Kick-off memo: agricultural spraying drone

Rice growers' contractors need a battery-powered multirotor that sprays small, wet fields where a tractor can't go. One operator must carry it by pickup, unfold it, fill it and fly it. It's a mid-priced product, and we plan 300 a year.

**Targets**
- Carry 30 litres (30 kg) of spray liquid, with a take-off mass of 80 kg at most.
- Hover fully loaded for 0.14 h on one 51.8 V pack, drawing 9.8 kW. Customers already own chargers for that voltage.
- Full thrust of at least 1.5 times the loaded weight.
- Empty the tank within 5 minutes, cover a 6 m swath, and let the left and right sides be shut off separately. Nothing may drip once the spray stops.
- Ready to fly, fit within 3 x 3 m. Packed, fit a load space 1.5 m long, 1.0 m wide and 1.0 m high.
- Pack, unpack and change the battery by hand, without tools. Nothing may release by accident.
- Survive a 2 g landing with a full tank.

**Use.** It works outdoors in sun, dust and rain, among pesticides and fertiliser, and is hosed down daily. It flies programmed lines by satellite position, holds its height over uneven crop, and gives the pilot a forward view.

**Our side.** We are a metalworking and plastics shop. We can't make carbon-fibre laminate, and our tooling for hollow plastic goods takes no moulded-in inserts. Electric drives, pumps and electronics are bought in. Assembly is by hand, so a fitter must be able to reach every plug and screw in a sensible order.

Please come back with a layout, the load sums behind it, and a plain list of what is met, missed or still to be tested.

## Design

## What 30 litres asks of the rotors

I budget 37.8 kg dry with the battery, so 67.8 kg at take-off. Six rotors then carry 67.8 x 9.81 / 6 = 111 N each in hover, at 3,400 rpm. At 4,500 rpm thrust grows by (4,500/3,400)² = 1.75, to 194 N. I size the arms for 200 N, which is about all a rotor gives at that speed. A full pack's 58.8 V could turn the 100 rpm/V motors faster, so the speed controllers must be set to hold them to 4,500 rpm, the blades' limit.

The other load cases are 300 N of liquid on the frame and a 2 g landing at 80 kg, or 392 N per foot.

## Choices that fix the layout

| Choice | Taken | Alternative | Why it loses |
|---|---|---|---|
| Rotors | six, 915 mm | four of equal disc area | 1,121 mm rotors, and about 7.3 N m per motor in hover instead of 4 |
| | | eight | each extra drive adds at least 1.1 kg of bought parts, plus an arm and a hinge |
| Side arm hinges | pins 14° off upright | upright pins | front and rear arms would fold into the same space |
| Tank and battery | tank ahead of the middle, battery behind | tank centred | balance point 31 mm off when full and 55 mm when empty |
| Arm tube | aluminium, 40 x 1.5 mm | aluminium, 30 x 2 mm | similar mass, bends 1.9 times as much |
| | | bought carbon tube | saves only about 0.6 kg over six arms, at a higher price |

With the tank's centre about 60 mm ahead and the battery 148 mm behind, the balance point runs from (10 x 148 - 30 x 60)/68 = -5 mm full to 1,480/38 = +39 mm empty.

Neighbouring rotors turn in opposite directions. The nearest discs, nose to side, clear each other by about 50 mm in plan.

## Frame and tank share the middle

Two 60 x 25 x 2 mm box rails run past the tank, which hangs on them by its shoulders. Decks at each end clamp the arms' root blocks. At full thrust three rotors lift each end: 3 x 194 N x 0.64 m / 2 rails = 186 N m, or about 41 MPa at the rail's middle holes.

The tank is polyethylene. Four grooves stiffen the wall that faces the battery. Since no insert can be moulded in, the outlet neck and blind threaded inserts are spin-welded, so no screw has to seal.

The landing loops are 25 x 1.5 mm tube. The tube stands at most 80 mm off the foot's load line: 392 N x 80 mm / 614 mm³ = 51 MPa, against 276 MPa at yield, if all four feet land together.

## Arms that fold, and what holds them

At the end of the knuckle's spigot the tube sees 200 N x 615 mm = 123 N m, or 73 MPa. That is under a third of the yield of 6061-T6. The drop rod's 24 mm hole sees 39 N m, and fatigue at its edge has still to be worked out.

The side arms turn 103° and cross beside the body, about 175 mm apart in height. Nose and tail arms fold straight down, and their thrust presses the joint shut. The front side arms rise as they fold, so thrust tries to fold them: 200 N x 0.20 m = 40 N m, and the front left motor's reaction adds 7 N m. An over-centre hook takes this at 42.6 mm from the pin, with 1.1 kN. It pulls on a stud 16 mm off the knuckle, clamped by one M6 screw; whether that clamp holds must be calculated before release. A spring plunger drops into the fork, and the hook opens only while its knob is pulled. An eccentric stud takes out play.

The hinge pin's nut and disc spring pinch the fork, so a dropped arm is braked. Rubber-lined clips also hold the folded side arms.

## Drives and supply

| Item | Needed | Available |
|---|---|---|
| Motor, hover | 1,633 W x 0.87 / 356 rad/s = 4.0 N m | 4 N m rated |
| Motor, 4,500 rpm | 4 x 1.75 = 7.0 N m | 10 N m peak |
| Speed controller, 7 N m | 7 / 0.0955 = 73 A | 80 A |
| Battery socket, full speed | 9.8 kW / 49 V (sagging pack) x (4,500/3,400)³ = 464 A | 500 A |
| Blade eye, 4,500 rpm | 0.095 kg x 0.195 m x 471² = 4.1 kN | rated for 4,500 rpm; 29 MPa on 142 mm² |

The socket has only 7% in hand on an estimated load, so the current at full speed must be measured, and a larger socket fitted if it runs over.

The motors drive the hubs directly, without a reducer. Each shaft runs in two 6001 bearings: the upper one takes thrust and the lower one slides against a wave spring.

Two distribution boards each feed the three motors of one end. This keeps heavy leads short, but a failed board stops three rotors, and the front one all six, as it also feeds the flight controller's power module. A safe landing after such a fault is missed. So each board, each speed controller and the power module must get its own fused feed from the battery, and the speed controllers' signal leads must bypass the boards; this adds copper and nine fuses, whose room and weight have to be worked out, and landing on five rotors must be tested.

## Getting liquid out, and stopping it

Two 4 L/min pumps, one per side, each feed two spinning-disc atomisers under the side arms. A full tank lasts 30/8 = 3.75 min. Each atomiser has a valve that opens at 0.3 bar. The full tank's head there is only about 0.42 m, or 0.04 bar.

## Pieces, materials and processes

| Family | Material | Process | What it asks of the shape |
|---|---|---|---|
| Decks, walls, hub plates | 6061-T6 sheet | laser cut | flat; the walls' tabs enter slots in the decks |
| Rails, arm tubes, braces, rods | 6061-T6 | sawn, jig drilled | straight, with cross holes |
| Forks, knuckles | 6061-T6 | sawn from extrusion, milled | blanks of constant section along the pin |
| Landing loops | 6061-T6 tube | bent | one 80 mm bend radius |
| Battery well, pump cradle | 5052-H32 | laser cut, bent | one sheet thickness each |
| Motor mounts | A380 | die cast | split on the tube, 3° draft |
| Pins, studs | 420 stainless | turned, hardened | round |
| Clamps, brace tees, guards | PA6-GF30 | injection moulded | each piece opens toward its parting face |
| Covers; window | ASA; PC | injection moulded | even walls, drafted screw wells |
| Tank | HDPE | rotation moulded | large radii, holes cut later |
| Filler collar, lid | PP | injection moulded | open trays |
| Gaskets | EPDM sponge | die cut | flat |

Ten injection moulds are a lot for 300 drones a year, and their cost must be spread over several years. The covers need theirs for the screw wells and antenna posts.

## Leads across six hinges

Leads and hoses run inside the arm tubes and over rounded mouths at each hinge. A slack bow between the decks feeds the 55 mm that folding draws out. Red feeders run on the right and black on the left. Their board terminals are M8 and M6, so the lugs can't be swapped. Sensor plugs, which carry 5 V, have six ways and fit no signal socket. Speed controllers and signal trunks have four-way plugs, five on each board. Each of the five has its own key code, as a missed swap can flip the drone. A swap at the flight controller is still possible, and must be caught in a motor check before the first flight.

## Building and opening it

Build order: frame, boards, landing loops, tank and pumps, braces, arms, covers, propellers, battery. The boards hang face down and are plugged from below. Split cable entries let a belly cover come off with every lead in place. The pack lifts out once its own plunger is pulled, which isolates the drone. The tank lid's catch has a plunger too, as friction alone could let it turn.

The window carries a gasket on a 3.5 mm ledge, since bare edges would let water through its seam with the front cover. The rear gasket's inner corners are cut at a slant: square ones would miss the cover's rounded rim by about 0.8 mm.

## Check against the brief

| Target | Verdict |
|---|---|
| 30 L | met by estimate, about 33.8 L below the filler; fill test to confirm |
| 80 kg take-off | met as drawn: 67.8 kg by budget. The metal structure as a whole may bring it to about 72 kg; to be weighed. That leaves 8 kg for the larger pack, motors and leads, whose gain isn't known yet |
| 0.14 h at 9.8 kW | missed at 72 kg: about 10.7 kW and 0.135 h. At budget mass it is met only by using 95% of the pack: 51.8 V x 28 Ah / 9.8 kW = 0.148 h. The pack must grow to leave a landing reserve. To hold 9.8 kW, the structure must then shed 4.2 kg and all that pack, motors and leads gain, or the rotors must grow on longer arms; which, and by how much, has to be worked out |
| 1.5 times thrust | met by estimate: 1.75, or 1.65 at 72 kg; thrust to be tested |
| Empty in 5 min, sides separate | met at the pumps' rated flow: 3.75 min, one pump per side |
| 6 m swath | to be tested; the atomisers stand 1.38 m apart across the drone |
| No drip | missed: the valve holds back the tank's head, but about 3 ml stand below it in each atomiser and may run out; the valve finds no room at the spout, so atomisers that shut off there must be bought, and a supplier has still to be found |
| 3 x 3 m open | met: 2.71 x 2.67 m |
| Packed size | met: about 1.30 x 0.82 x 0.87 m |
| One operator | missed: even without its pack it weighs 27.8 kg by budget, over the 23 kg that NIOSH allows one lifter at best; a ramp or hoist for the pickup has to be designed |
| Hand operation, no accidental release | met for the battery and the lid's catch, by plungers; not shown for the open arms, whose hooks have plungers too, until their studs' clamping is calculated; missed for the outlet's nut and the folded arms, which only friction and the side arms' rubber clips hold. Each of these must get a positive lock, worked by hand; what it grips and where it is fixed has to be worked out |
| 2 g landing | to be tested; the landing loops pass on a static sum |
| Hose-down and chemicals | to be tested; the covers' rims and the window's seam lie on gasket |
| Satellite lines, crop height, forward view | to be tested; two antennas, a radar and a camera are fitted |
| Reach for the fitter | to be tested on the first build |
| Mid-range price | not costed; parts and moulds must be, before release |

The motors are the tightest point. Loaded hover uses their whole continuous rating of 4 N m. At 72 kg it needs about 4.2 N m, which exceeds the rating until some liquid has been sprayed, so motor temperature must be tested with a full tank. The rating is thus missed at 72 kg. Motors with a higher continuous rating must be fitted, since one that burns out can bring the drone down; they will weigh more. How high a rating depends on the final mass, and a taller motor lifts its propeller, which must still find room when folded; both have to be worked out.

The model that follows doesn't have these changes yet: the fused feeds and the signal leads that bypass the boards, the larger pack and what makes up for its mass, atomisers that shut off at the spout, locks for the outlet's nut and the folded arms, stronger motors, and the ramp or hoist for the pickup. All of them hold up its release.

design.py (build123d, millimetres) builds the pieces and their assembly, and ends with product, the parts list, where each made piece names the folder of its shop programs. Its other words: bodies: what moves as one, the first standing still; joins: how the copies of a body hold; joints: a tree, each at 0 in the pose drawn; stops: copies that meet at the end of a range; cables: drawn only; order: each copy with the way it comes from, and how far; show: about six seconds of the product at work; carries: the load of its use; yearly: how many are made in a year; spec: the ratings, loads, sizes and flows of such a product; aside: pushed off its place meanwhile; drives: what moves each axis; tools: tool points with their payload; balances: it walks, flies, swims or balances; tolerances: datums, sizes and fits that matter, by piece. Part 1 of 4:

FILE: design.py
"""Six-rotor crop spraying drone with a 30 litre tank. The nose points to -x, the left side to -y."""

from collections import namedtuple
from functools import cache
from math import asin, atan2, cos, degrees, radians, sin, sqrt, tan

from build123d import *


UP, DOWN = (0, 0, 1), (0, 0, -1)
SIDES = (1, -1)
STANDING = (Align.CENTER, Align.CENTER, Align.MIN)
HANGING = (Align.CENTER, Align.CENTER, Align.MAX)
PITCH = {3: 0.5, 4: 0.7, 5: 0.8, 6: 1.0, 8: 1.25, 10: 1.5, 12: 1.75, 60: 3}
CLEAR = {3: 3.4, 4: 4.5, 5: 5.5, 6: 6.6}
LEAD_IN = 0.5
Bore = namedtuple("Bore", "at along d depth kind mouth", defaults=["drill", 0])  # kind: drill, ream, tap or blind tap; mouth: a countersink's diameter
Tee = namedtuple("Tee", "run branch half reach bolt lean ear", defaults=[0])  # two diameters, then lengths from the crossing; lean is an angle


def pair(x, y):
    return [(x, y), (x, -y)]


def quad(x, y):
    return pair(x, y) + pair(-x, y)


def polar(radius, angle):
    return radius * cos(radians(angle)), radius * sin(radians(angle))


def circle_of(count, radius, first=0):
    return [polar(radius, first + 360 * k / count) for k in range(count)]


# Frame. Both ends are alike, and their pieces are drawn with +x away from the tank.
ARM_Z = 582
RAIL_LENGTH, RAIL_WIDTH, RAIL_HEIGHT, RAIL_WALL, RAIL_OUT = 600, 25, 60, 2, 174
RAIL_IN, RAIL_Y = RAIL_OUT - RAIL_WIDTH, RAIL_OUT - RAIL_WIDTH / 2
RAIL_LOW, RAIL_TOP = ARM_Z - RAIL_HEIGHT / 2, ARM_Z + RAIL_HEIGHT / 2
RAIL_BOLT_X, SPACER_D, SPACER_WALL = (256, 288), 8, 1.2
DECK, DECK_START, DECK_END = 2, 212, 420
DECK_CORNER, DECK_NOSE = (380, RAIL_OUT), (DECK_END, 40)
DECK_LOW, DECK_TOP = RAIL_LOW - DECK, RAIL_TOP + DECK
CHEEK_BEARING = degrees(atan2(DECK_NOSE[0] - DECK_CORNER[0], DECK_CORNER[1] - DECK_NOSE[1]))
TAB, BULKHEAD_X, BULKHEAD_LENGTH = 14, 236, 2 * RAIL_IN - 1
PANEL_AT, PANEL_BEARING, PANEL_LENGTH = (391, 92), 18.5, 131
BLOCK_LENGTH, BLOCK_WIDTH, BLOCK_BORE, PILOT_D = 44, 56, 36, 35.85
BLOCK_SCREWS = pair(-25, 22) + pair(-38, 22)
GROMMET, SMALL_GROMMET = (20, 25, 30), (11, 14, 18)  # opening, hole and flange
MAIN_WAY, SIDE_WAY, END_WAY, HOSE_WAY, HOSE_WAY_Z = (253, 21), (298, 86), (354, 82), (222, 100), 592  # where leads and hoses pass decks and bulkhead

# Arms. The front side arms fold back and up, the rear ones forward and down, nose and tail straight down.
Arm = namedtuple("Arm", "name root heading rise roll reach spin")
SIDE_X, SIDE_Y, SIDE_SWEEP, SIDE_RISE, SIDE_REACH, HINGE_ROLL = 344, 182, 13, 1, 715, 14
END_X, END_RISE, END_REACH, MOTOR_CANT = 428, 10, 500, 3
STUB_LENGTH, STUB_D, STUB_WAY = 50, 57, 30
ARMS = [
    Arm("front left", (-SIDE_X, -SIDE_Y), 270 - SIDE_SWEEP, SIDE_RISE, HINGE_ROLL, SIDE_REACH, -1),
    Arm("front right", (-SIDE_X, SIDE_Y), 90 + SIDE_SWEEP, SIDE_RISE, 180 - HINGE_ROLL, SIDE_REACH, -1),
    Arm("rear left", (SIDE_X, -SIDE_Y), 270 + SIDE_SWEEP, SIDE_RISE, 180 + HINGE_ROLL, SIDE_REACH, 1),
    Arm("rear right", (SIDE_X, SIDE_Y), 90 - SIDE_SWEEP, SIDE_RISE, -HINGE_ROLL, SIDE_REACH, 1),
    Arm("nose", (-END_X, 0), 180, END_RISE, -90, END_REACH, 1),
    Arm("tail", (END_X, 0), 0, END_RISE, -90, END_REACH, -1),
]
SIDE_ARMS, END_ARMS = ARMS[:4], ARMS[4:]
TUBE_D, TUBE_WALL = 40, 1.5
TUBE_SHORT = 50  # the tube ends so far from the rotor's axis
WHIP_X, WHIP_LENGTH, WHIP_LEAN, WHIP_HOLE = -295, 195, 4, 8  # the radio's antennas under the front arms, from the rotor's axis

# Folding joint: x along the arm, y toward the pin, z along the pin.
FOLD, PIN_Y, PIN_D, PIN_HEAD = 90 + SIDE_SWEEP, 32, 10, 15
FORK_BACK, FORK_HALF, FORK_FAR, FORK_EYE, FORK_GAP, FORK_BORE, FORK_PILOT = 30, 29, 26, 12, 40.1, 28, 2.5
FORK_SCREWS, FORK_SINK, FORK_RAMP, MOUTH_RADIUS = quad(19, 14), 6, 1.5, 3
KNUCKLE_HALF, KNUCKLE_FAR, KNUCKLE_THICK, KNUCKLE_BORE = 14, 28, 38, 28
SPIGOT_D, SPIGOT_END, SPIGOT_SCREW_X = 36.7, 70, 45
BUSH_D, BUSH_LENGTH, BUSH_FLANGE = 12, 12, 1
LATCH_AT, LATCH_OPEN, LATCH_HANDLE = (-19.5, -6), 24, 68
LOCK_AT, LOCK_HOLE = polar(24, 92), 6  # the latch's safety lock, from its pivot
PLUNGER_THREAD, PLUNGER_NOSE, PLUNGER_BARREL, PLUNGER_PIN, PLUNGER_STROKE = 8, 9.5, 7, 5, 5
HOLDER_THICK, HOLDER_D, HOLDER_FINGER, HOLDER_REACH = 25, 52, 26, 104
STUD_SCREW_AT, STUD_THROW, STUD_D, STUD_BORE, STUD_COLLAR_D, STUD_COLLAR, STUD_LENGTH = (4, -21), 0.5, 10, 6.2, 14, 11, 20.5
STUD_AT = (STUD_SCREW_AT[0], STUD_SCREW_AT[1] + STUD_THROW)
SLEEVE_D, SLEEVE_BORE, PAD_WASHER, LEAF, WAVE_GAP = 10, 6.2, 2, 8, 0.7  # the friction pivot of blades, latches and lid catch
SLEEVE_LENGTH = PAD_WASHER + LEAF + WAVE_GAP

# Motor mount and motor, from where the rotor's axis meets the tube's.
MOUNT_IN, MOUNT_OUT, MOUNT_HALF, MOUNT_HIGH, MOUNT_WALL, MOUNT_GAP, MOUNT_DRAFT = -170, 48, 26, 27, 2, 0.15, 3
HUMP_IN, HUMP_OUT, HUMP_TOP, POD_D, PAD_Z = -163, -64, 50, 63, 33
SADDLE_X, SADDLE_THICK, SADDLE_RELIEF = (-161, -57), 2.5, (41.2, -0.65)  # the relief's diameter and centre
MOUNT_EARS, EAR_HIGH, MOUNT_RIB_X = [at for x in (*SADDLE_X, 34) for at in pair(x, 29.5)], 8, (-155, -145, -135)
PHASE_X, LAMP_NECK, PAD_THICK, MOUNT_KEY_D = -40, 32, 3.5, 8
ESC_X, ESC_SIZE, ESC_SCREW_X, ESC_WAY = -114, (80, 40, 22), (-30, 30), 24
POST_SCREWS, POST_BASE, POST_FLANGE_D, POST_TOP, POST_D = circle_of(4, 22, 45), 43, 98, 68, 36
BEARING_BORE, BEARING_D, BEARING_WIDE, BEARING_Z = 12, 28, 8, (36, 58.5)  # 6001
BEARING_TOP, BEARING_SPACER, POST_PILOT = BEARING_Z[1] + BEARING_WIDE, (12.1, 16), 2
STATOR_D, STATOR_Z, BELL_D, BELL_LOW, BELL_RIM, BELL_TOP = 96, 48, 104, 73, 75, 80
POST_VENTS, POST_VENT_D, BELL_VENTS, BELL_VENT_D = circle_of(6, -PHASE_X), 14, circle_of(6, 37), 18
SHAFT_SEAT, SHAFT_HEAD, SHAFT_END = 13, 18, BEARING_Z[0] + 0.5
HUB_PLATE, HUB_BOSS, HUB_SCREWS, PIVOT_X, HUB_CAP = 7, (37, 32), quad(12, 10), 33, 3
HUB_FLOOR = BELL_TOP + HUB_PLATE
HUB_TOP = HUB_FLOOR + SLEEVE_LENGTH
BLADE_EYE, BLADE_SWING, BLADE_EDGE, SHANK_EDGE = 14, 92, 1, {14: 6, 26: 6, 48: 4.5, 75: 2, 110: 1.2}
# 915 mm propeller: distance from the pivot, leading edge, trailing edge, thickness, pitch angle
BLADE_ROWS = [(14, 12, -12, 7, 0), (26, 12.5, -13, 7, 0), (48, 14, -18, 7.2, 6.5), (75, 18, -32, 7, 14.5), (110, 21, -39, 6.6, 15.5), (160, 19, -36, 6, 12),
              (220, 16.5, -30, 5.2, 9), (280, 14, -25, 4.4, 7), (335, 12, -20.5, 3.7, 5.5), (375, 10.5, -17.5, 3.2, 4.6), (405, 9, -15, 2.7, 4),
              (424, 8, -13, 2.3, 3.7)]

# Spray gear, in the same frame.
ROD_X, ROD_D, ROD_WALL, ROD_TOP, ROD_LENGTH = -195, 24, 1.5, -14, 214
ROD_SLEEVE_D, ROD_SLEEVE_WALL, ROD_SLEEVE_TOP = 28, 2.5, -26
ROD_CLAMP_LOW, ROD_BOLT_Z = -62, -48
GUARD_SCREW_X, GUARD_HALF, GUARD_LOW = (-125, 0), 17, -52
ATOMISER_Z, ATOMISER_LONG, DISC_D, DISC_HIGH, DISC_SOCKET, SPINDLE_D, SPINDLE_FLATS = -203, 160, 64, 9, 5, 8, 6.5
ATOMISER_D, ATOMISER_SCREW_Z = 52, -10.5
ATOMISER_FLOOR, FEED_PIPE_X = ROD_TOP - ROD_LENGTH - ATOMISER_Z, 29
VALVE_X, VALVE_D, VALVE_LONG, FEED_BORE = 3.2, 13, 40, 4.4

# Landing gear.
LEG_D, LEG_WALL, LEG_BEND, LEG_TOP_X, LEG_LEAN, LEG_KNEE_Z, FOOT_Y = 25, 1.5, 80, 222, 14.5, 515, 234
ARCH_Z, ARCH_SLOPE, FOOT_PAD = 46, 14, 3
SOCKET_D, SOCKET_FLAT, SOCKET_LOW, SOCKET_HIGH, SOCKET_FLOOR, SOCKET_BOLTS = 34, 15, -34, 28, 25, (15, -15)
LEG_Y = RAIL_OUT + SOCKET_FLAT
BRACE_Z, BRACE_D, BRACE_WALL, BRACE_IN, BRACE_SCREW, BRACE_BOLT = 170, 14, 1.5, 20, 34, 28
CROSS_D, CROSS_HIGH, CROSS_BORE, CROSS_MOUTH, TEE_WALL, TEE_GAP = 86, 24, 24, 17, 3, 0.5

# Shells. A facet is a point on it, the bearing that it faces and how far it looks up; each has its twin across y = 0.
SHELL, WELL_DRAFT, GASKET, GASKET_SQUEEZE = 2.2, 1.1, 3, 1
RIM_Z, RIM_Y, RIM_X = DECK_TOP + GASKET - GASKET_SQUEEZE, RAIL_OUT - 0.5, DECK_END - 0.5
FRONT_TOP, REAR_TOP, BELLY_LOW, BROW_Z, BROW_X = 694, 678, 472, 642, (330, 368)
FRONT_START, FRONT_BLEND, REAR_START, REAR_END, REAR_BLEND, BELLY_START = 218, 16, 214, 372, 12, 232
FRONT_FACETS = [((FRONT_START, 0, RIM_Z), 180, 14), ((300, RIM_Y, RIM_Z), 90, 3), ((300, 171, 664), 90, 50), ((300, 0, FRONT_TOP), 0, 90),
                ((338, 0, FRONT_TOP), 0, 68), ((338, 60, FRONT_TOP), CHEEK_BEARING, 65),
                ((RIM_X, 0, RIM_Z), 0, 3), ((RIM_X, DECK_NOSE[1], RIM_Z), CHEEK_BEARING, 3), ((300, 0, 580), 0, -90)]
REAR_FACETS = [((REAR_START, 0, RIM_Z), 180, 3), ((300, RIM_Y, RIM_Z), 90, 3), ((REAR_END, 0, RIM_Z), 0, 5), ((300, 0, REAR_TOP), 0, 90), ((300, 0, 580), 0, -90)]
BELLY_FACETS = [((BELLY_START, 0, DECK_LOW), 180, -3), ((300, RIM_Y, DECK_LOW), 90, -4), ((300, 172, 528), 90, -26), ((RIM_X, 0, DECK_LOW), 0, -22),
                ((RIM_X, DECK_NOSE[1], DECK_LOW), CHEEK_BEARING, -14), ((300, 0, BELLY_LOW), 0, -90), ((300, 0, 590), 0, 90)]
SCOOP_FACETS = [((355, 0, BELLY_LOW), 180, 58), ((380, 78, BELLY_LOW), 90, 50), ((480, 0, BELLY_LOW), 0, 0), ((380, 0, 430), 0, -90)]  # between the belly's two lobes
BELLY_RIM = DECK_LOW - GASKET + GASKET_SQUEEZE
WINDOW_DROP, WINDOW_LEDGE = GASKET - GASKET_SQUEEZE, 3.5  # from the front cover's edge down to the window's, and the width of the ledge there
ENTRY_AT, ENTRY_WIDE, ENTRY_LOW = (BELLY_START + 2, 149), 22, 510  # where leads enter a belly cover
COVER_SCREWS, BELLY_SCREWS, WINDOW_SCREWS = pair(280, 128) + pair(345, 92), pair(275, 78) + pair(338, 114), pair(383, 88)
ANTENNAS, ANTENNA_Z = pair(354, 136), 722
COVER_VENTS, VENT_SIZE = pair(294, 58), (62, 8)
NOTCH_X, NOTCH_HALF = 264, 52

# Tank and what it carries.
TANK_WALL, TANK_BLEND, TANK_TOP, TANK_LOW, TANK_HALF, TANK_ROOF, TANK_RIDGE = 2.8, 28, 784, 298, 172.7, 13, 40
TANK_REAR = 75, 84  # under and over the rails' top
FLANK_Y, FLANK_LEAN = 146, 3
TANK_UPPER = [((0, 0, TANK_TOP), 0, 90), ((0, TANK_RIDGE, TANK_TOP), 90, 90 - TANK_ROOF), ((-150, 0, TANK_TOP), 180, 68), ((48, 0, TANK_TOP), 0, 32),
              ((-150, TANK_RIDGE, TANK_TOP), 150, 60), ((-210, 80, RAIL_TOP), 177, -8),
              ((0, TANK_HALF, RAIL_TOP), 90, 0), ((TANK_REAR[1], 0, RAIL_TOP), 0, 1), ((-210, 0, RAIL_TOP), 180, -11), ((0, 0, 570), 0, -90)]
TANK_LOWER = [((0, FLANK_Y, RAIL_TOP), 90, -FLANK_LEAN), ((-200, 0, RAIL_TOP), 180, -1), ((-198, 0, 505), 180, -15), ((TANK_REAR[0], 0, RAIL_TOP), 0, 0),
              ((TANK_REAR[0], 0, 385), 0, -22), ((0, 0, TANK_LOW), 0, -90), ((0, 0, 670), 0, 90)]
TANK_RIBS, RIB_DEEP, RIB_WIDE, RIB_BLEND = (425, 495, 565, 660), 16, (44, 18), 8  # across the rear wall
TANK_CREASE, CREASE_RADIUS, CREASE_DEEP = ((-148, 520), (-95, 455)), 12, 3  # x and z of its ends, on each flank
NECK_X, NECK_D, NECK_LOW, OUTLET_D, NECK_PILOT, NECK_FLANGE = -22, 60, 272, 42, 50, 74  # the outlet's thread, M60 x 3
SENSOR_Y, SENSOR_D, SENSOR_NOSE, SENSOR_WAY_X = 64, 28, 18, 41
LID_AT, LID_OUTLINE = (-58, 102), [(98, -52), (98, 30), (58, 76)]
FILLER_D, COLLAR_HIGH, LID_TOP, LID_WALL, COLLAR_SCREWS = 80, 12, 25, 2.5, quad(58, 28)
LID_PIN, LID_LUG_X, LID_OPEN, CATCH_Y, CATCH_D, CATCH_THROW, CATCH_NOTCH = (-60, 19), 74, 201, 78, 34, 7, 30
CATCH_LOCK, CATCH_BOSS = 17, 1.6  # the catch's plunger: its distance from the pivot, and the boss that keeps its nose off the lid
INSERT_D, INSERT_FLANGE, COLLAR_GASKET, TANK_SCREW_Z = 6, 1.3, 2, 630
WELDED_D, WELDED_FLANGE_D, WELDED_DEEP, WELDED_THREAD = 12, 20, 12, 9.5  # the tank's blind inserts
CRADLE_X, CRADLE_HALF, CRADLE_DROP, CRADLE_SHEET = (-70, 102), 132, 22, 2
CRADLE_TOP = TANK_LOW - INSERT_FLANGE
CRADLE_SCREWS, CHEEK_RIVETS = pair(-54, 85) + pair(8, 85), [(-20, 283), (50, 283)]
PUMP_X, PUMP_Z, PUMP_Y, PUMP_D, PUMP_LONG, PUMP_FEET, PUMP_LEAD = 78, 266, 68, 52, 112, (-8, 40), (88, 84)
METER_SIZE, METER_SCREW_X, BARB_Y, PUMP_PORT_Y, PUMP_PORT_D = (40, 96, 26), (-12, 12), 12, 28, 12
CRADLE_LOW, PLATE_TOP = CRADLE_TOP - CRADLE_SHEET, NECK_LOW - 2
PLATE_D, PLATE_FLANGE, PLATE_BOSS, PLATE_HIGH = 56, 4, 47, 13
CAP_D, CAP_LIP, CAP_HIGH, CAP_THREAD = NECK_D + 12, 4, 30, 14
PLATE_LOW, CAP_LOW = PLATE_TOP - PLATE_HIGH, PLATE_TOP - PLATE_FLANGE - CAP_LIP
ELBOW_DROP, ELBOW_REACH, PORT_RING, PORT_RING_Z = 8, 24, (9.5, 1.5), -8
HOSE_D, RISER_X, METER_OUTLET_Z = 8, (66, 79), 14
REST_THICK, REST_SPINE, REST_SCREW_Z, CLIP_D = 8, 10, (568, 596), 56
CLIP_THROAT, CLIP_WIDE = 36, 12
REST_HOOK = [(177, 524), (148, 524), (147, 544)]  # carries the leads under the rail
LEAD_CLIP_AT, LEAD_CLIP_D = (-128, 159, 537), 22

# Battery and electrics.
WELL_X, WELL_LONG, WELL_LOW, WELL_SHEET, WELL_LIP, WELL_SCREWS = 148, 124, 410, 1.5, 14, quad(32, 16)
BATTERY_TOP, PLUG_X, PLUG_SIZE, PLUG_SCREWS = 690, 239, (42, 88, 40), pair(226, 30)
BATTERY_PLAY, PLUG_BLADES, PLUG_BLADE, PLUG_LEADS, PLUG_BUSH = 0.8, pair(PLUG_X, 14), (28, 4, 24), ((251, 13), (251, 29)), 13  # plus lies at +y
BATTERY_PAD, BATTERY_PAD_Y = (90, 24, 2), 126
KEEPER_SIZE, KEEPER_Y, KEEPER_PIN_Z, KEEPER_SCREW_X = (44, 10, 22), 157, 14, (-15, 15)  # the battery's lock on the right rail
BOARD_X, BOARD_SIZE, BOARD_THICK, BOARD_SCREWS, STANDOFF = 319, (110, 128), 2.4, quad(49, 58), 8
BOARD_TOP = RAIL_LOW - STANDOFF
BOARD_FACE, TERMINAL_HIGH = BOARD_TOP - BOARD_THICK, 17  # its parts hang from this face, toward the belly cover
TERMINAL_PINS, TERMINAL_HOLE = [(2.54 * i, 2.54 * j) for i in range(-2, 3) for j in range(-2, 3)], 1.5  # of a 250 A press-fit terminal
BOARD_PLUGS = {"plus": (-16, 0), "minus": (14, 0), "side motor": (-18, 37), "side signal": (-16, 56), "atomiser": (-34, 56), "spare": (2, 56), "sensor": (20, 57),
               "end motor": (32, 37), "end signal": (36, 56), "pulse trunk": (34, 16), "bus trunk": (34, -16)}  # from the board's middle, on the side of +y
MAIN_D, POWER_D, OUTLET_LEAD_D, LIGHT_LEAD_D, SIGNAL_D, THIN_D = 9, 5, 5, 4, 3.5, 2  # one core of 25 mm2, one of 6 mm2, then sheathed leads
ENTRY_WAYS = {"feeder": (540, MAIN_D), "trunk": (531, SIGNAL_D), "spare": (524, OUTLET_LEAD_D), "sensor": (517, SIGNAL_D)}  # z and diameter
MODULES = {"controller": (322, 0, 54, 72, 18), "power": (256, 82, 50, 56, 16), "hub": (256, -82, 50, 56, 16), "radio": (311, 80, 46, 62, 22),
           "camera": (388, -56, 24, 26, 24)}  # x, y, length, width, height
MODULE_PORTS = {"controller": [(180, -27), (180, -14), (180, -2), (180, 27), (0, 26), (0, 13), (0, -13)], "power": [(270, -8), (270, 16)],
                "hub": [(90, 12), (90, 0), (90, -16)], "radio": [(0, -22), (0, -8)], "camera": [(180, 0)]}  # the face's bearing, and the place along it
MODULE_EAR, PORT_Z, PORT_DEEP = 2, 10, 4


# ---------------------------------------------------------------- shared features

def drill(bores):
    """Cuts the holes into the part being built. Threads are drawn at their major diameter."""
    cutters = []
    for bore in bores:
        mouth = Plane(Vector(bore.at), z_dir=Vector(bore.along))
        cutters.append(Solid.make_cylinder(bore.d / 2, bore.depth, mouth))
        if bore.mouth:
            cutters.append(Solid.make_cone(bore.mouth / 2, 0, bore.mouth / 2, mouth))
        if bore.kind == "blind tap":
            cutters.append(Solid.make_cylinder((bore.d - PITCH[bore.d]) / 2, bore.depth + 2 * PITCH[bore.d], mouth))
    add(cutters, mode=Mode.SUBTRACT)


def turned(profile):
    """A solid of revolution about z from (radius, z) corners."""
    with BuildPart() as part:
        with BuildSketch(Plane.XZ):
            Polygon(*profile, align=None)
        revolve(axis=Axis.Z)
    return part.part


def peg(at, z0, z1, d, draft=1):
    """A round boss or core pin, d across at z0, which narrows toward z1 by its draft."""
    far = d / 2 - abs(z1 - z0) * tan(radians(draft))
    return Solid.make_cone(d / 2, far, abs(z1 - z0), Plane((*at, z0), z_dir=UP if z1 > z0 else DOWN))


def pad(at, z0, z1, length, width, radius, draft=1):
    """A block with round corners, of this size at z0, which narrows toward z1 by its draft."""
    with BuildPart() as part:
        for z in (z0, z1):
            less = abs(z - z0) * tan(radians(draft))
            with BuildSketch(Plane((*at, z))):
                RectangleRounded(length - 2 * less, width - 2 * less, radius)
        loft(ruled=True)
    return part.part


def blended(facets, radius, wall=0):
    """The body behind the facets, all edges blended; with a wall, the room inside it."""
    core = Solid.make_box(3000, 3000, 3000, Plane((-1500, -1500, -1500)))
    for (x, y, z), bearing, slope in facets:
        for side in SIDES if bearing % 180 else (1,):
            normal = Vector(*polar(cos(radians(slope)), side * bearing), sin(radians(slope)))
            core = core.split(Plane(Vector(x, side * y, z) - normal * radius, z_dir=normal), Keep.BOTTOM)
    return core.solid().offset_3d([], radius - wall, kind=Kind.ARC)


def tube(d, wall, length, bores=()):
    with BuildPart() as part:
        with BuildSketch():
            Circle(d / 2)
            Circle(d / 2 - wall, mode=Mode.SUBTRACT)
        extrude(amount=length)
        if bores:
            drill(bores)
    return part.part


def screw_wells(spots, rim, far, within, screw=3):
    """Wells that lead screws from a shell's outside to a floor at its rim."""
    way = 1 if far > rim else -1
    for at in spots:
        add(peg(at, rim, far, 2 * screw + 5.6, -WELL_DRAFT) & within)
        add(peg(at, rim + way * SHELL, far, 2 * screw + 2, -WELL_DRAFT), mode=Mode.SUBTRACT)
    drill([Bore((*at, rim), (0, 0, way), CLEAR[screw] + 0.4, SHELL) for at in spots])


def mirrored(tee):
    return tee._replace(lean=-tee.lean)


def tee_bores(tee):
    return [Bore((60, 0, 0), (-1, 0, 0), tee.run, 120), Bore((0, 0, 0), (*polar(1, tee.lean - 90), 0), tee.branch, 100)]


def tee_seats(tee):
    """Where the bolts bear: one on the ear or through the run, one through the branch."""
    return Pos(0, tee.ear, 4.5 if tee.ear else tee.run / 2 + TEE_WALL + 0.5), Pos(*polar(tee.bolt, tee.lean - 90), tee.branch / 2 + TEE_WALL + 0.5)


def tee_half(tee):
    """Half of a split tee, parting face down. The run lies along x, the branch leaves toward -y."""
    seats = [seat.position for seat in tee_seats(tee)]
    with BuildPart() as part:
        for bore, reach, turn in zip(tee_bores(tee), (tee.half, tee.reach), (0, tee.lean + 90)):
            sleeve = Solid.make_cylinder(bore.d / 2 + TEE_WALL, bore.depth, Plane(bore.at, DOWN, bore.along))
            add(sleeve & pad((0, 0), -1, 30, 2 * reach, 60, 0.5, 3).rotate(Axis.Z, turn))
        add([pad((0, y - 3), 0, z, 20, 17, 4, 2) if y > 0 else peg((x, y), z / 2, z, 11, 3) for x, y, z in seats])
        split(bisect_by=Plane.XY.offset(TEE_GAP))
        drill(tee_bores(tee))
        add([peg((seat.X, seat.Y), 0, 20, CLEAR[4] + 0.4, 0.5) for seat in seats], mode=Mode.SUBTRACT)
    return part.part


def point(place, *xyz):
    return (place * Pos(*xyz)).position


def way(place, *xyz):
    return point(place, *xyz) - place.position


def facing(at, direction):
    """The place of a screw, nut or washer whose z points this way."""
    return Plane(Vector(at), z_dir=Vector(direction)).location


def root_of(arm):
    return Pos(*arm.root, ARM_Z) * Rot(Z=arm.heading)


def along_arm(arm, distance):
    return root_of(arm) * Rot(Y=-arm.rise) * Pos(distance, 0, 0)


def hinge_distance(arm):
    return FORK_BACK + STUB_LENGTH * (arm in END_ARMS)


def hinge_of(arm):
    return along_arm(arm, hinge_distance(arm)) * Rot(X=arm.roll)


def tube_of(arm):
    return along_arm(arm, hinge_distance(arm) + KNUCKLE_HALF) * ALONG_X


def diagonal(arm):
    """1 for the front left and rear right arm, -1 for the other two, 0 for nose and tail."""
    return round(arm.root[0] * arm.root[1] / (SIDE_X * SIDE_Y))


def motor_of(arm):
    """The side motors lean a little toward the middle."""
    return along_arm(arm, arm.reach) * Rot(X=-MOTOR_CANT * diagonal(arm))


def latch_side(arm):
    """Along the pin, the side of the fork that carries the latch: the upper one."""
    return 1 if abs(arm.roll) <= 90 else -1


ENDS = FRONT, REAR = Rot(Z=180), Location()
FLANKS = Rot(Z=180), Location()  # left, right
FLIP, OVER = Rot(X=180), Rot(Y=180)
ALONG_X = Plane.YZ.location  # a tube's z along x, its y up
UPRIGHT = Plane.XZ.location  # a flat piece's y up, its z toward -y
LID_PLACE = Pos(*LID_AT, TANK_TOP - (LID_AT[1] - TANK_RIDGE) * tan(radians(TANK_ROOF))) * Rot(X=-TANK_ROOF)
COLLAR_PLACE = LID_PLACE * Pos(0, 0, INSERT_FLANGE)


# ---------------------------------------------------------------- frame

def socket_place(end):
    """A leg socket on the right rail; z runs up the leg."""
    return Pos(end * LEG_TOP_X, LEG_Y, ARM_Z) * Rot(Y=-end * LEG_LEAN)


def rail_holes():
    top, side = RAIL_HEIGHT / 2, RAIL_WIDTH / 2
    bolts = [end * x for end in SIDES for x in RAIL_BOLT_X]
    legs = [point(socket_place(end), 0, 0, z) for end in SIDES for z in SOCKET_BOLTS]
    return [*(Bore((x, 0, top), DOWN, SPACER_D + 0.3, RAIL_WALL + 1) for x in bolts),
            *(Bore((x, 0, -top), UP, CLEAR[5], RAIL_WALL + 1) for x in bolts),
            *(Bore((p.X, side, p.Z - ARM_Z), (0, -1, 0), SPACER_D + 0.3, RAIL_WALL + 1) for p in legs),
            *(Bore((p.X, -side, p.Z - ARM_Z), (0, 1, 0), CLEAR[5], RAIL_WALL + 1) for p in legs),
            *(Bore((WELL_X + x, KEEPER_Y - RAIL_Y, top), DOWN, INSERT_D, RAIL_WALL + 1) for x in KEEPER_SCREW_X),
            *(Bore((0, side, z - ARM_Z), (0, -1, 0), INSERT_D, RAIL_WALL + 1) for z in REST_SCREW_Z),
            *(Bore((end * WELL_X + x, -side, z), (0, 1, 0), INSERT_D, RAIL_WALL + 1) for end in SIDES for x, z in WELL_SCREWS)]


def make_side_rail():
    with BuildPart() as part:
        with BuildSketch(Plane.YZ):
            Rectangle(RAIL_WIDTH, RAIL_HEIGHT)
            Rectangle(RAIL_WIDTH - 2 * RAIL_WALL, RAIL_HEIGHT - 2 * RAIL_WALL, mode=Mode.SUBTRACT)
        extrude(amount=RAIL_LENGTH / 2, both=True)
        drill(rail_holes())
    return part.part


def make_rail_spacer():
    """Keeps a rail bolt from crushing the rail"""
    return tube(SPACER_D, SPACER_WALL, RAIL_HEIGHT - RAIL_WALL)


def make_leg_spacer():
    return tube(SPACER_D, SPACER_WALL, RAIL_WIDTH - RAIL_WALL)


def module_ears(name):
    length, width = MODULES[name][2:4]
    return [(side * (length / 2 + 5), 0) if name == "controller" else (0, side * (width / 2 + 5)) for side in SIDES]


MODULE_SCREWS = [(x + u, y + v) for name, (x, y, *_) in MODULES.items() for u, v in module_ears(name)]
LOWER_WAYS = pair(*MAIN_WAY) + pair(*SIDE_WAY) + [END_WAY]
PLUG_WAYS = [at for lead in PLUG_LEADS for at in pair(*lead)]
DECK_SCREWS = [tuple(point(root_of(arm), x, y, 0))[:2] for arm in ARMS if arm.root[0] > 0 for x, y in BLOCK_SCREWS]
RAIL_BOLTS = [at for x in RAIL_BOLT_X for at in pair(x, RAIL_Y)]
BULKHEAD_PLACE, BULKHEAD_WAYS = Pos(BULKHEAD_X, 0), [(side * HOSE_WAY[1], HOSE_WAY_Z - ARM_Z) for side in SIDES]
PANEL_PLACES = [Pos(PANEL_AT[0], side * PANEL_AT[1]) * Rot(Z=side * PANEL_BEARING) for side in SIDES]


def deck(clinch_holes, *holes):
    with BuildPart() as part:
        with BuildSketch() as plan:
            half = [DECK_NOSE, DECK_CORNER, (DECK_START, RAIL_OUT)]
            Polygon(*half, *[(x, -y) for x, y in reversed(half)], align=None)
            fillet(plan.vertices(), 10)
            for spots, d in ((DECK_SCREWS + RAIL_BOLTS, CLEAR[5]), (clinch_holes, 4.2), *holes):
                for at in spots:
                    with Locations(at):
                        Circle(d / 2, mode=Mode.SUBTRACT)
            for place, length in [(BULKHEAD_PLACE, BULKHEAD_LENGTH), *((p, PANEL_LENGTH) for p in PANEL_PLACES)]:
                with Locations(*[place * Pos(0, side * length / 4) for side in SIDES]):
                    Rectangle(DECK + 0.2, TAB + 0.2, mode=Mode.SUBTRACT)
        extrude(amount=DECK)
    return part.part


def make_lower_deck():
    """The roof of a board's sealed room: every lead passes it in a grommet."""
    return deck(BELLY_SCREWS + [(BOARD_X + x, y) for x, y in BOARD_SCREWS], (LOWER_WAYS, GROMMET[1]), (pair(*HOSE_WAY), SMALL_GROMMET[1]))


def make_front_deck():
    return deck(COVER_SCREWS + WINDOW_SCREWS + MODULE_SCREWS, (pair(*MAIN_WAY), GROMMET[1]))


def make_rear_deck():
    return deck(COVER_SCREWS, (PLUG_SCREWS, CLEAR[4]), (PLUG_WAYS, PLUG_BUSH + 0.5))


def panel(length, grommets=()):
    """A wall between the decks, held by its tabs and bedded in sealant."""
    with BuildPart() as part:
        with BuildSketch():
            Rectangle(length, RAIL_HEIGHT - 0.1)
            with Locations((length / 4, 0), (-length / 4, 0)):
                Rectangle(TAB, RAIL_HEIGHT + 2 * DECK - 0.4)
            for at in grommets:
                with Locations(at):
                    Circle(GROMMET[1] / 2, mode=Mode.SUBTRACT)
        extrude(amount=DECK)
    return part.part


def make_bulkhead():
    return panel(BULKHEAD_LENGTH, BULKHEAD_WAYS)


def make_cheek_panel():
    return panel(PANEL_LENGTH)


def block_deck_holes():
    return [Bore((x, y, side * RAIL_HEIGHT / 2), (0, 0, -side), 5, 10, "blind tap") for side in SIDES for x, y in BLOCK_SCREWS]


def block_fork_holes(rise, roll):
    face = Rot(Y=-rise) * Rot(X=roll)
    return [Bore(point(face, 0, y, z), way(face, -1, 0, 0), 5, 12, "blind tap") for y, z in FORK_SCREWS]


def root_block(rise, roll):
    """Sits between the decks; its face and screw pattern give the arm its rise and the hinge its roll."""
    face = Plane(Rot(Y=-rise) * Plane.YZ.location)
    with BuildPart() as part:
        with BuildSketch(Plane.YZ.offset(-BLOCK_LENGTH)):
            Rectangle(BLOCK_WIDTH, RAIL_HEIGHT)
        extrude(amount=BLOCK_LENGTH + 10)
        split(bisect_by=face, keep=Keep.BOTTOM)
        with Locations(face):
            CounterSinkHole(BLOCK_BORE / 2, BLOCK_BORE / 2 + LEAD_IN, counter_sink_angle=90)
        drill(block_deck_holes() + block_fork_holes(rise, roll))
    return part.part


def make_left_root_block():
    return root_block(SIDE_RISE, HINGE_ROLL)


def make_right_root_block():
    return root_block(SIDE_RISE, -HINGE_ROLL)


def make_end_root_block():
    return root_block(END_RISE, 90)


STUB_PILOT = [(PILOT_D / 2 - LEAD_IN, -FORK_PILOT), (PILOT_D / 2, LEAD_IN - FORK_PILOT), (PILOT_D / 2, 0), (STUB_D / 2, 0)]
STUB_INSIDE = [(BLOCK_BORE / 2 + LEAD_IN, STUB_LENGTH), (BLOCK_BORE / 2, STUB_LENGTH - LEAD_IN), (BLOCK_BORE / 2, 8), (STUB_WAY / 2, 3)]
STUB_HOLES = [Bore((*at, STUB_LENGTH), DOWN, CLEAR[5], STUB_LENGTH) for at in FORK_SCREWS]


def make_root_stub():
    """Carries the nose or tail hinge far enough out for its arm to hang clear of the body."""
    with BuildPart() as part:
        add(turned([(STUB_WAY / 2, -FORK_PILOT), *STUB_PILOT, (STUB_D / 2, STUB_LENGTH), *STUB_INSIDE]))
        drill(STUB_HOLES)
    return part.part


def channel(width, height, sheet):
    """The section of a U bent from sheet, its floor's underside on y = 0; inside radius one thickness."""
    with BuildSketch() as section:
        with Locations((0, height)):
            RectangleRounded(width, 2 * height, 2 * sheet)
            RectangleRounded(width - 2 * sheet, 2 * (height - sheet), sheet, mode=Mode.SUBTRACT)
            Rectangle(width, height, align=(Align.CENTER, Align.MIN), mode=Mode.SUBTRACT)
    return section.sketch


WELL_HIGH, WELL_STRAP, WELL_LIP_FROM, WELL_WINDOW, WELL_SLOT = RAIL_TOP - 2 - WELL_LOW, 112, 24, (70, 220), (64, 10, 118)


def make_battery_well():
    """A strap under the battery, with lips that guide it fore and aft."""
    with BuildPart() as part:
        extrude(Plane.YZ * channel(2 * RAIL_IN, WELL_HIGH, WELL_SHEET), WELL_STRAP / 2, both=True)
        for flank in FLANKS:
            extrude(flank * Pos(0, -RAIL_IN, WELL_LIP_FROM) * channel(WELL_LONG, WELL_LIP, WELL_SHEET), WELL_HIGH - WELL_LIP_FROM)
        with BuildSketch():
            RectangleRounded(*WELL_WINDOW, 12)
        extrude(amount=WELL_SHEET, mode=Mode.SUBTRACT)
        with BuildSketch(Plane.XZ):
            with Locations(*[(x, ARM_Z - WELL_LOW + z) for x, z in WELL_SCREWS]):
                Circle(2.5)
            with Locations((0, WELL_SLOT[2])):
                SlotOverall(*WELL_SLOT[:2])
        extrude(amount=RAIL_OUT, both=True, mode=Mode.SUBTRACT)
    return part.part


def make_battery_pad():
    """Cushions the pack and keeps it from sliding about in the well"""
    with BuildPart() as part:
        with BuildSketch():
            RectangleRounded(*BATTERY_PAD[:2], 4)
        extrude(amount=BATTERY_PAD[2])
    return part.part


KEEPER_HOLES = [Bore((0, KEEPER_SIZE[1] / 2, KEEPER_PIN_Z), (0, -1, 0), PLUNGER_THREAD, KEEPER_SIZE[1], "tap"),
                *(Bore((x, 0, 0), UP, CLEAR[4], KEEPER_SIZE[2]) for x in KEEPER_SCREW_X)]


def make_battery_keeper():
    """Carries the spring plunger that snaps over the pack's lug once it is home"""
    with BuildPart() as part:
        Box(*KEEPER_SIZE, align=STANDING)
        drill(KEEPER_HOLES)
    return part.part


def folded_crossing(arm):
    """(y, z) at which a folded side arm passes the middle of the body."""
    folded = hinge_of(arm) * Pos(0, PIN_Y) * Rot(Z=FOLD) * Pos(0, -PIN_Y)
    along = way(folded, 1, 0, 0)
    return tuple(folded.position - along * (folded.position.X / along.X))[1:]


CLIPS = [folded_crossing(arm) for arm in SIDE_ARMS if arm.root[1] > 0]


def rest_holes():
    return [Bore((RAIL_OUT + REST_SPINE, z, REST_THICK / 2), (-1, 0, 0), CLEAR[4], REST_SPINE) for z in (*REST_SCREW_Z, TANK_SCREW_Z)]


def make_arm_rest():
    """Takes both folded arms of one side and holds the tank down. Drawn flat: x is the drone's y, and y its z."""
    spine = RAIL_OUT + REST_SPINE / 2
    top, foot = (spine, CLIPS[0][1]), (spine, RAIL_LOW)
    with BuildPart() as part:
        with BuildSketch():
            for a, b in ((foot, top), (top, CLIPS[0]), (foot, CLIPS[1])):
                SlotCenterPoint((Vector(a) + Vector(b)) / 2, b, REST_SPINE)
            for a, b in zip([foot, *REST_HOOK], REST_HOOK):
                SlotCenterPoint((Vector(a) + Vector(b)) / 2, b, 5)
            with Locations(*CLIPS):
                Circle(CLIP_D / 2 + 6)
                Circle(CLIP_D / 2, mode=Mode.SUBTRACT)
                with Locations((32, 0)):
                    Rectangle(40, 70, mode=Mode.SUBTRACT)
        extrude(amount=REST_THICK)
        drill(rest_holes())
    return part.part


def make_arm_clip():
    """Rubber liner whose lips close behind the folded tube. The tube lies aslant in it, and presses each lip back by about 3 mm as it passes."""
    with BuildPart() as part:
        with BuildSketch():
            Circle(CLIP_D / 2)
            SlotOverall(TUBE_D + 4.4, TUBE_D, rotation=90, mode=Mode.SUBTRACT)
            mouth = [(30, 30), (15, CLIP_THROAT / 2), (0, CLIP_THROAT / 2)]
            Polygon(*mouth, *[(x, -y) for x, y in reversed(mouth)], align=None, mode=Mode.SUBTRACT)
        extrude(amount=CLIP_WIDE)
    return part.part


# ---------------------------------------------------------------- landing gear

def leg_corners():
    """Centre line of the right loop's rear half, from the socket to the arch."""
    lean, slope = radians(LEG_LEAN), radians(ARCH_SLOPE)
    centre_z = FOOT_PAD + LEG_D / 2 + LEG_BEND
    reach = LEG_BEND * tan((radians(90) + lean + slope) / 2)
    corner_z = centre_z + LEG_BEND * sin(lean) - reach * cos(lean)

    def on_leg(z):
        splay = max(LEG_KNEE_Z - z, 0) / (LEG_KNEE_Z - LEG_D / 2)
        return Vector(LEG_TOP_X + (ARM_Z - z) * tan(lean), LEG_Y + (FOOT_Y - LEG_Y) * splay, z)

    corner = on_leg(corner_z)
    arch = Vector(corner.X - (ARCH_Z - corner_z) / tan(slope), on_leg(ARCH_Z).Y, ARCH_Z)
    return [on_leg(ARM_Z + SOCKET_FLOOR * cos(lean)), on_leg(LEG_KNEE_Z), corner, arch]


LEG = leg_corners()
LOOP = LEG + [Vector(-p.X, p.Y, p.Z) for p in reversed(LEG)]
LEG_UP = (LEG[1] - LEG[2]).normalized()
BRACE_END = LEG[2] + LEG_UP * ((BRACE_Z - LEG[2].Z) / LEG_UP.Z)
BRACE_BEARING = degrees(atan2(BRACE_END.Y, BRACE_END.X))
BRACE_BEARINGS = [BRACE_BEARING, 180 - BRACE_BEARING, 180 + BRACE_BEARING, -BRACE_BEARING]
BRACE_REACH = sqrt(BRACE_END.X ** 2 + BRACE_END.Y ** 2) - BRACE_BOLT


def loop_holes():
    return [*(Bore(point(socket_place(end), 0, LEG_D / 2, z), (0, -1, 0), CLEAR[5], LEG_D) for end in SIDES for z in SOCKET_BOLTS),
            *(Bore(point(tee_place(end, 1), 0, 0, LEG_D / 2), way(tee_place(end, 1), *DOWN), CLEAR[4], LEG_D) for end in SIDES)]


@cache
def loop_path():
    edges, last = [], LOOP[0]
    for before, corner, after in zip(LOOP, LOOP[1:], LOOP[2:]):
        into, out = (corner - before).normalized(), (after - corner).normalized()
        reach = LEG_BEND * tan(radians(into.get_angle(out)) / 2)
        edges += [Edge.make_line(last, corner - into * reach), Edge.make_tangent_arc(corner - into * reach, into, corner + out * reach)]
        last = corner + out * reach
    return [*edges, Edge.make_line(last, LOOP[-1])]


def make_landing_loop():
    with BuildPart() as part:
        with BuildSketch(Plane(LOOP[0], z_dir=LOOP[1] - LOOP[0])):
            Circle(LEG_D / 2)
            Circle(LEG_D / 2 - LEG_WALL, mode=Mode.SUBTRACT)
        sweep(path=Wire(loop_path()))
        drill(loop_holes())
    return part.part


def make_foot_pad():
    """A rubber sleeve, drawn as it lies on the loop's bend."""
    with BuildPart() as part:
        with BuildSketch(Plane.XZ.rotated((0, 0, -ARCH_SLOPE))), Locations((LEG_BEND, 0)):
            Circle(LEG_D / 2 + FOOT_PAD)
            Circle(LEG_D / 2 - 0.5, mode=Mode.SUBTRACT)
        revolve(axis=Axis.Z, revolution_arc=2 * ARCH_SLOPE)
    return part.part


def foot_places():
    bends = loop_path()[3], loop_path()[-4]
    return [Plane(b.arc_center, Vector(DOWN) - b.normal() * b.normal().dot(Vector(DOWN)), b.normal()).location for b in bends]


SOCKET_BORE = LEG_D + 0.3
SOCKET_MOUTH = [(SOCKET_BORE / 2 + 1, SOCKET_LOW), (SOCKET_BORE / 2, SOCKET_LOW + 1)]


def make_leg_socket():
    bore, outer = SOCKET_BORE / 2, SOCKET_D / 2
    with BuildPart() as part:
        add(turned([(0, SOCKET_HIGH), (0, SOCKET_FLOOR), (bore, SOCKET_FLOOR), *reversed(SOCKET_MOUTH), (outer - 2, SOCKET_LOW),
                    (outer, SOCKET_LOW + 6), (outer, SOCKET_HIGH)]))
        Box(SOCKET_D, 2 * SOCKET_FLAT, 100, mode=Mode.INTERSECT)
        drill([Bore((0, SOCKET_FLAT, z), (0, -1, 0), CLEAR[5], 2 * SOCKET_FLAT) for z in SOCKET_BOLTS])
    return part.part


BRACE_TEE = Tee(LEG_D, BRACE_D, 20, 44, BRACE_BOLT, LEG_UP.get_angle(Vector(BRACE_END.X, BRACE_END.Y)) - 90)


def make_left_brace_tee():
    return tee_half(BRACE_TEE)


def make_right_brace_tee():
    return tee_half(mirrored(BRACE_TEE))


def tee_place(end, side):
    """A brace's tee: x up the leg, y away from the middle."""
    at, up = (Vector(end * v.X, side * v.Y, v.Z) for v in (BRACE_END, LEG_UP))
    return Plane(at, up, up.cross(Vector(at.X, at.Y))).location


def brace_place(end, side):
    """A brace: z from the crossing to the leg, y along its bolt."""
    out = Vector(end * BRACE_END.X, side * BRACE_END.Y).normalized()
    return Plane(Vector(0, 0, BRACE_Z) + out * BRACE_IN, way(tee_place(end, side), *UP).cross(out), out).location


BRACE_LENGTH = round(BRACE_REACH - BRACE_IN + 13)
BRACE_HOLES = [Bore((0, BRACE_D / 2, BRACE_REACH - BRACE_IN), (0, -1, 0), CLEAR[4], BRACE_D), Bore((BRACE_D / 2, 0, BRACE_SCREW - BRACE_IN), (-1, 0, 0), 5.2, BRACE_D)]
RADAR_SCREWS = [polar(BRACE_SCREW, bearing) for bearing in BRACE_BEARINGS]


def make_brace():
    return tube(BRACE_D, BRACE_WALL, BRACE_LENGTH, BRACE_HOLES)


def cross_holes():
    sockets = [Bore((*polar(CROSS_D / 2, a), 0), (*polar(-1, a), 0), BRACE_D + 0.2, CROSS_D / 2 - BRACE_IN, mouth=CROSS_MOUTH) for a in BRACE_BEARINGS]
    return sockets + [Bore((*at, CROSS_HIGH / 2), DOWN, CLEAR[4], CROSS_HIGH) for at in RADAR_SCREWS]


def make_brace_cross():
    """Takes the four braces in its sockets; the radar's screws pin them there."""
    with BuildPart() as part:
        Cylinder(CROSS_D / 2, CROSS_HIGH)
        chamfer(part.edges().sort_by(Axis.Z)[-1], 2)
        Hole(CROSS_BORE / 2)
        drill(cross_holes())
    return part.part


# ---------------------------------------------------------------- folding joints and arms

def fork_section(stock=0):
    """Seen along the pin; stock lies on the back face."""
    with BuildSketch() as section:
        Polygon((-FORK_BACK - stock, -FORK_FAR), (-KNUCKLE_HALF + 2, -FORK_FAR), (18, PIN_Y + FORK_EYE), (-20, PIN_Y + FORK_EYE),
                (-FORK_BACK, FORK_FAR), *([(-FORK_BACK - stock, FORK_FAR)] if stock else []), align=None)
        fillet(section.vertices().sort_by(Axis.X)[-1], FORK_EYE)
    return section.sketch


FORK_HOLES = [Bore((0, PIN_Y, FORK_HALF), DOWN, PIN_D, 2 * FORK_HALF, "ream"),
              *(Bore((*LATCH_AT, side * FORK_HALF), (0, 0, -side), 6, 9.5, "blind tap") for side in SIDES),
              *(Bore(Vector(*LATCH_AT, side * FORK_HALF) + LOCK_AT, (0, 0, -side), LOCK_HOLE, PLUNGER_STROKE) for side in SIDES)]


def cable_mouth(part, d):
    """The edge of the cable way in the stop face, over which leads and hose slide as the arm folds."""
    return part.edges().filter_by(GeomType.CIRCLE).filter_by(lambda edge: abs(edge.radius - d / 2) + abs(edge.arc_center.X + KNUCKLE_HALF) < 0.01)


def make_fork():
    with BuildPart() as part:
        extrude(fork_section(), FORK_HALF, both=True)
        with Locations((-KNUCKLE_HALF, 0, 0)):
            Box(60, 120, FORK_GAP, align=(Align.MIN, Align.CENTER, Align.CENTER), mode=Mode.SUBTRACT)
        with BuildSketch(Plane.YZ.offset(-FORK_BACK)):
            Circle(PILOT_D / 2)
        extrude(amount=-FORK_PILOT)
        chamfer(part.edges().sort_by(Axis.X)[0], LEAD_IN)
        with Locations(Plane.YZ.offset(-KNUCKLE_HALF)):
            Hole(FORK_BORE / 2)
        fillet(cable_mouth(part, FORK_BORE), MOUTH_RADIUS)
        with BuildSketch(Plane.XZ), Locations((FORK_EYE, 0)):
            RegularPolygon(FORK_GAP / 2 + FORK_RAMP, 4)
        extrude(amount=-2 * PIN_Y, mode=Mode.SUBTRACT)  # the lead-in on the cheeks' noses
        drill([Bore((-KNUCKLE_HALF, y, z), (-1, 0, 0), d, depth) for y, z in FORK_SCREWS for d, depth in ((CLEAR[5], 20), (10, FORK_SINK))])
        drill(FORK_HOLES)
    return part.part


def knuckle_section():
    """Seen along the pin. The back face stops the open arm, the heel beside the eye the folded one."""
    def heel(x):
        return x, PIN_Y + (KNUCKLE_HALF + x * cos(radians(FOLD))) / sin(radians(FOLD))

    eye = KNUCKLE_HALF - 1
    with BuildSketch() as section:
        with BuildLine():
            Polyline((-eye, PIN_Y), (-KNUCKLE_HALF, 20), (-KNUCKLE_HALF, -KNUCKLE_FAR), (KNUCKLE_HALF, -KNUCKLE_FAR), heel(KNUCKLE_HALF), heel(7), (0, PIN_Y + eye))
            CenterArc((0, PIN_Y), eye, 90, 90)
        make_face()
    return section.sketch


def spigot_holes():
    """Two pairs of threads, for left and right arms."""
    return [Bore((SPIGOT_SCREW_X, *polar(SPIGOT_D / 2, a)), (0, *polar(-1, a)), 4, 5, "tap") for a in (90 - HINGE_ROLL, 90 + HINGE_ROLL, 270 - HINGE_ROLL, 270 + HINGE_ROLL)]


STUD_HOLES = [Bore((*STUD_SCREW_AT, side * KNUCKLE_THICK / 2), (0, 0, -side), 6, 11.5, "blind tap") for side in SIDES]


def make_knuckle():
    top = KNUCKLE_THICK / 2
    with BuildPart() as part:
        extrude(knuckle_section(), top, both=True)
        with BuildSketch(Plane.YZ.offset(KNUCKLE_HALF)):
            Circle(SPIGOT_D / 2)
        extrude(amount=SPIGOT_END - KNUCKLE_HALF)
        chamfer(part.edges().sort_by(Axis.X)[-1], LEAD_IN)
        drill([Bore((SPIGOT_END, 0, 0), (-1, 0, 0), KNUCKLE_BORE, 100), *STUD_HOLES, *spigot_holes()])
        fillet(cable_mouth(part, KNUCKLE_BORE), MOUTH_RADIUS)
        for side in SIDES:
            with Locations(facing((0, PIN_Y, side * top), (0, 0, side))):
                CounterSinkHole(BUSH_D / 2, BUSH_D / 2 + LEAD_IN, counter_sink_angle=90)
    return part.part


PIN_THREAD, PIN_RELIEF = [(3.2, -72.5), (4, -71.7), (4, -59.5)], [(3.1, -59.5), (3.1, -57.5)]
PIN_SHANK = [(4.48, -57.5), (4.98, -57), (4.98, 0), (PIN_HEAD / 2, 0), (PIN_HEAD / 2, 8)]
PIN_KEY, PIN_KEY_DEEP = 6, 4.5
PIN_PILOT = Bore((0, 0, PIN_SHANK[-1][1]), DOWN, PIN_KEY + 0.1, PIN_KEY_DEEP + 1)

def make_hinge_pin():
    """A hexagon key holds it while its nut is set to 10 N m. Through the disc spring that draws the fork's cheeks onto the bushes' flanges,
    with about 5 kN: the fold has some 6 N m of friction, which brakes a dropped arm before its stop and keeps a folded one from swinging."""
    top = PIN_SHANK[-1][1]
    with BuildPart() as part:
        add(turned([(0, PIN_THREAD[0][1]), *PIN_THREAD, *PIN_RELIEF, *PIN_SHANK, (0, top)]))
        drill([PIN_PILOT])
        with BuildSketch(Plane.XY.offset(top)):
            RegularPolygon(PIN_KEY / 2, 6, major_radius=False)
        extrude(amount=-PIN_KEY_DEEP, mode=Mode.SUBTRACT)
    return part.part


STUD_PROFILE = [(STUD_D / 2, STUD_LENGTH), (STUD_D / 2, STUD_COLLAR + 0.8), (STUD_D / 2 + 0.8, STUD_COLLAR), (STUD_COLLAR_D / 2, STUD_COLLAR), (STUD_COLLAR_D / 2, 0)]
STUD_BORES = [Bore((0, -STUD_THROW, 0), UP, STUD_BORE, STUD_LENGTH), Bore((STUD_COLLAR_D / 2, 0, STUD_COLLAR / 2), (-1, 0, 0), 3, STUD_COLLAR_D)]


def make_latch_stud():
    """An eccentric: turned by its cross hole and clamped by its screw, it sets the latch free of play"""
    with BuildPart() as part:
        add(turned([(0, 0), (0, STUD_LENGTH), *STUD_PROFILE]))
        drill(STUD_BORES)
    return part.part


STUD_FROM_LATCH = Vector(STUD_AT) - Vector(LATCH_AT)
HOOK_WIDE, HOOK_LIP, HOOK_TOOTH, HOOK_BACK, PAST_CENTRE = STUD_D + 2.5, 4, 14, -15, 3
HOOK_PLACE = Pos(STUD_FROM_LATCH) * Rot(Z=degrees(atan2(STUD_FROM_LATCH.Y, STUD_FROM_LATCH.X)) + PAST_CENTRE)


def latch_outline(stock=0):
    """A hook that draws the knuckle home by its stud; the handle stops on the pin's head when open.
    Shut, the spring plunger in its handle drops into the fork's cheek, and the hook opens only while the plunger's knob is pulled."""
    to_pin, grip, eye = Vector(0, PIN_Y) - Vector(LATCH_AT), 12, -STUD_FROM_LATCH.length
    handle = degrees(atan2(to_pin.Y, to_pin.X) + asin((PIN_HEAD + grip) / 2 / to_pin.length)) + LATCH_OPEN
    with BuildSketch() as outline:
        with Locations(HOOK_PLACE):
            Polygon((HOOK_TOOTH, HOOK_LIP), (eye, HOOK_LIP), (eye, -7), (-9, HOOK_BACK), (HOOK_TOOTH, HOOK_BACK), align=None)
        fillet(outline.vertices(), 4)
        Circle(10)
        SlotCenterPoint(Vector(LOCK_AT) / 2, LOCK_AT, 2 * PLUNGER_THREAD)
        SlotCenterPoint(polar(LATCH_HANDLE / 2, handle), polar(LATCH_HANDLE, handle), grip)
        SlotCenterPoint(polar(LATCH_HANDLE - 7, handle), polar(LATCH_HANDLE, handle), grip + 6)
        with Locations((-15, 22)):
            RectangleRounded(10, 24, 4, mode=Mode.SUBTRACT)  # clears the root block
        with Locations(HOOK_PLACE * Pos(STUD_D / 2 - stock, stock - STUD_D / 2)):
            RectangleRounded(HOOK_WIDE - 2 * stock, 18, STUD_D / 2 - stock, align=(Align.MAX, Align.MIN), mode=Mode.SUBTRACT)
        with Locations(HOOK_PLACE * Pos(STUD_D / 2, HOOK_LIP)):
            Polygon((-1, -4), (1.5, 1), (-1, 1), align=None, mode=Mode.SUBTRACT)  # the lead-in
        Circle(SLEEVE_D / 2 + 0.05 - stock, mode=Mode.SUBTRACT)
    return outline.sketch


LOCK_THREAD = Bore((*LOCK_AT, 0), UP, PLUNGER_THREAD, LEAF, "tap")


def make_latch():
    with BuildPart() as part:
        extrude(latch_outline(), LEAF)
        drill([LOCK_THREAD])
    return part.part


def make_pivot_sleeve():
    return tube(SLEEVE_D, (SLEEVE_D - SLEEVE_BORE) / 2, SLEEVE_LENGTH)


def make_blade_holder():
    """Grips the nose or tail tube and hangs under it in flight. Turned up, its finger stands between the stowed blades and keeps the rotor from turning."""
    with BuildPart() as part:
        with BuildSketch():
            Circle(HOLDER_D / 2)
            tip = HOLDER_REACH - HOLDER_FINGER / 2
            SlotCenterPoint((0, -tip / 2), (0, -tip), HOLDER_FINGER)
            Circle(TUBE_D / 2 - 1, mode=Mode.SUBTRACT)
        extrude(amount=HOLDER_THICK)
    return part.part


def arm_tube_length(arm):
    return arm.reach - hinge_distance(arm) - KNUCKLE_HALF - TUBE_SHORT


def arm_tube_holes(arm):
    """z runs from the knuckle outward and y up: two screws, the controller's leads, the keys of mount and rod, and the whip's seat, a drain at the rear."""
    rotor = arm_tube_length(arm) + TUBE_SHORT
    turn = 90 if arm in SIDE_ARMS else HINGE_ROLL
    holes = [Bore((*polar(TUBE_D / 2, a), SPIGOT_SCREW_X - KNUCKLE_HALF), (*polar(-1, a), 0), CLEAR[4], 4) for a in (turn, turn + 180)]
    down = 270 - MOTOR_CANT * diagonal(arm)
    holes.append(Bore((*polar(-TUBE_D / 2, down), rotor + ESC_X), (*polar(1, down), 0), ESC_WAY, 8))
    keys = [(GUARD_SCREW_X[0], MOUNT_KEY_D + 0.2)] + [(ROD_X, ROD_D + 0.2), (WHIP_X, WHIP_HOLE)] * (arm in SIDE_ARMS)
    return holes + [Bore((*polar(TUBE_D / 2, down), rotor + x), (*polar(-1, down), 0), d, 8) for x, d in keys]


def arm_tube(arm):
    return tube(TUBE_D, TUBE_WALL, arm_tube_length(arm), arm_tube_holes(arm))


def make_long_arm_tube_a():
    """Front left and rear right."""
    return arm_tube(SIDE_ARMS[0])


def make_long_arm_tube_b():
    """Front right and rear left."""
    return arm_tube(SIDE_ARMS[1])


def make_short_arm_tube():
    return arm_tube(END_ARMS[0])
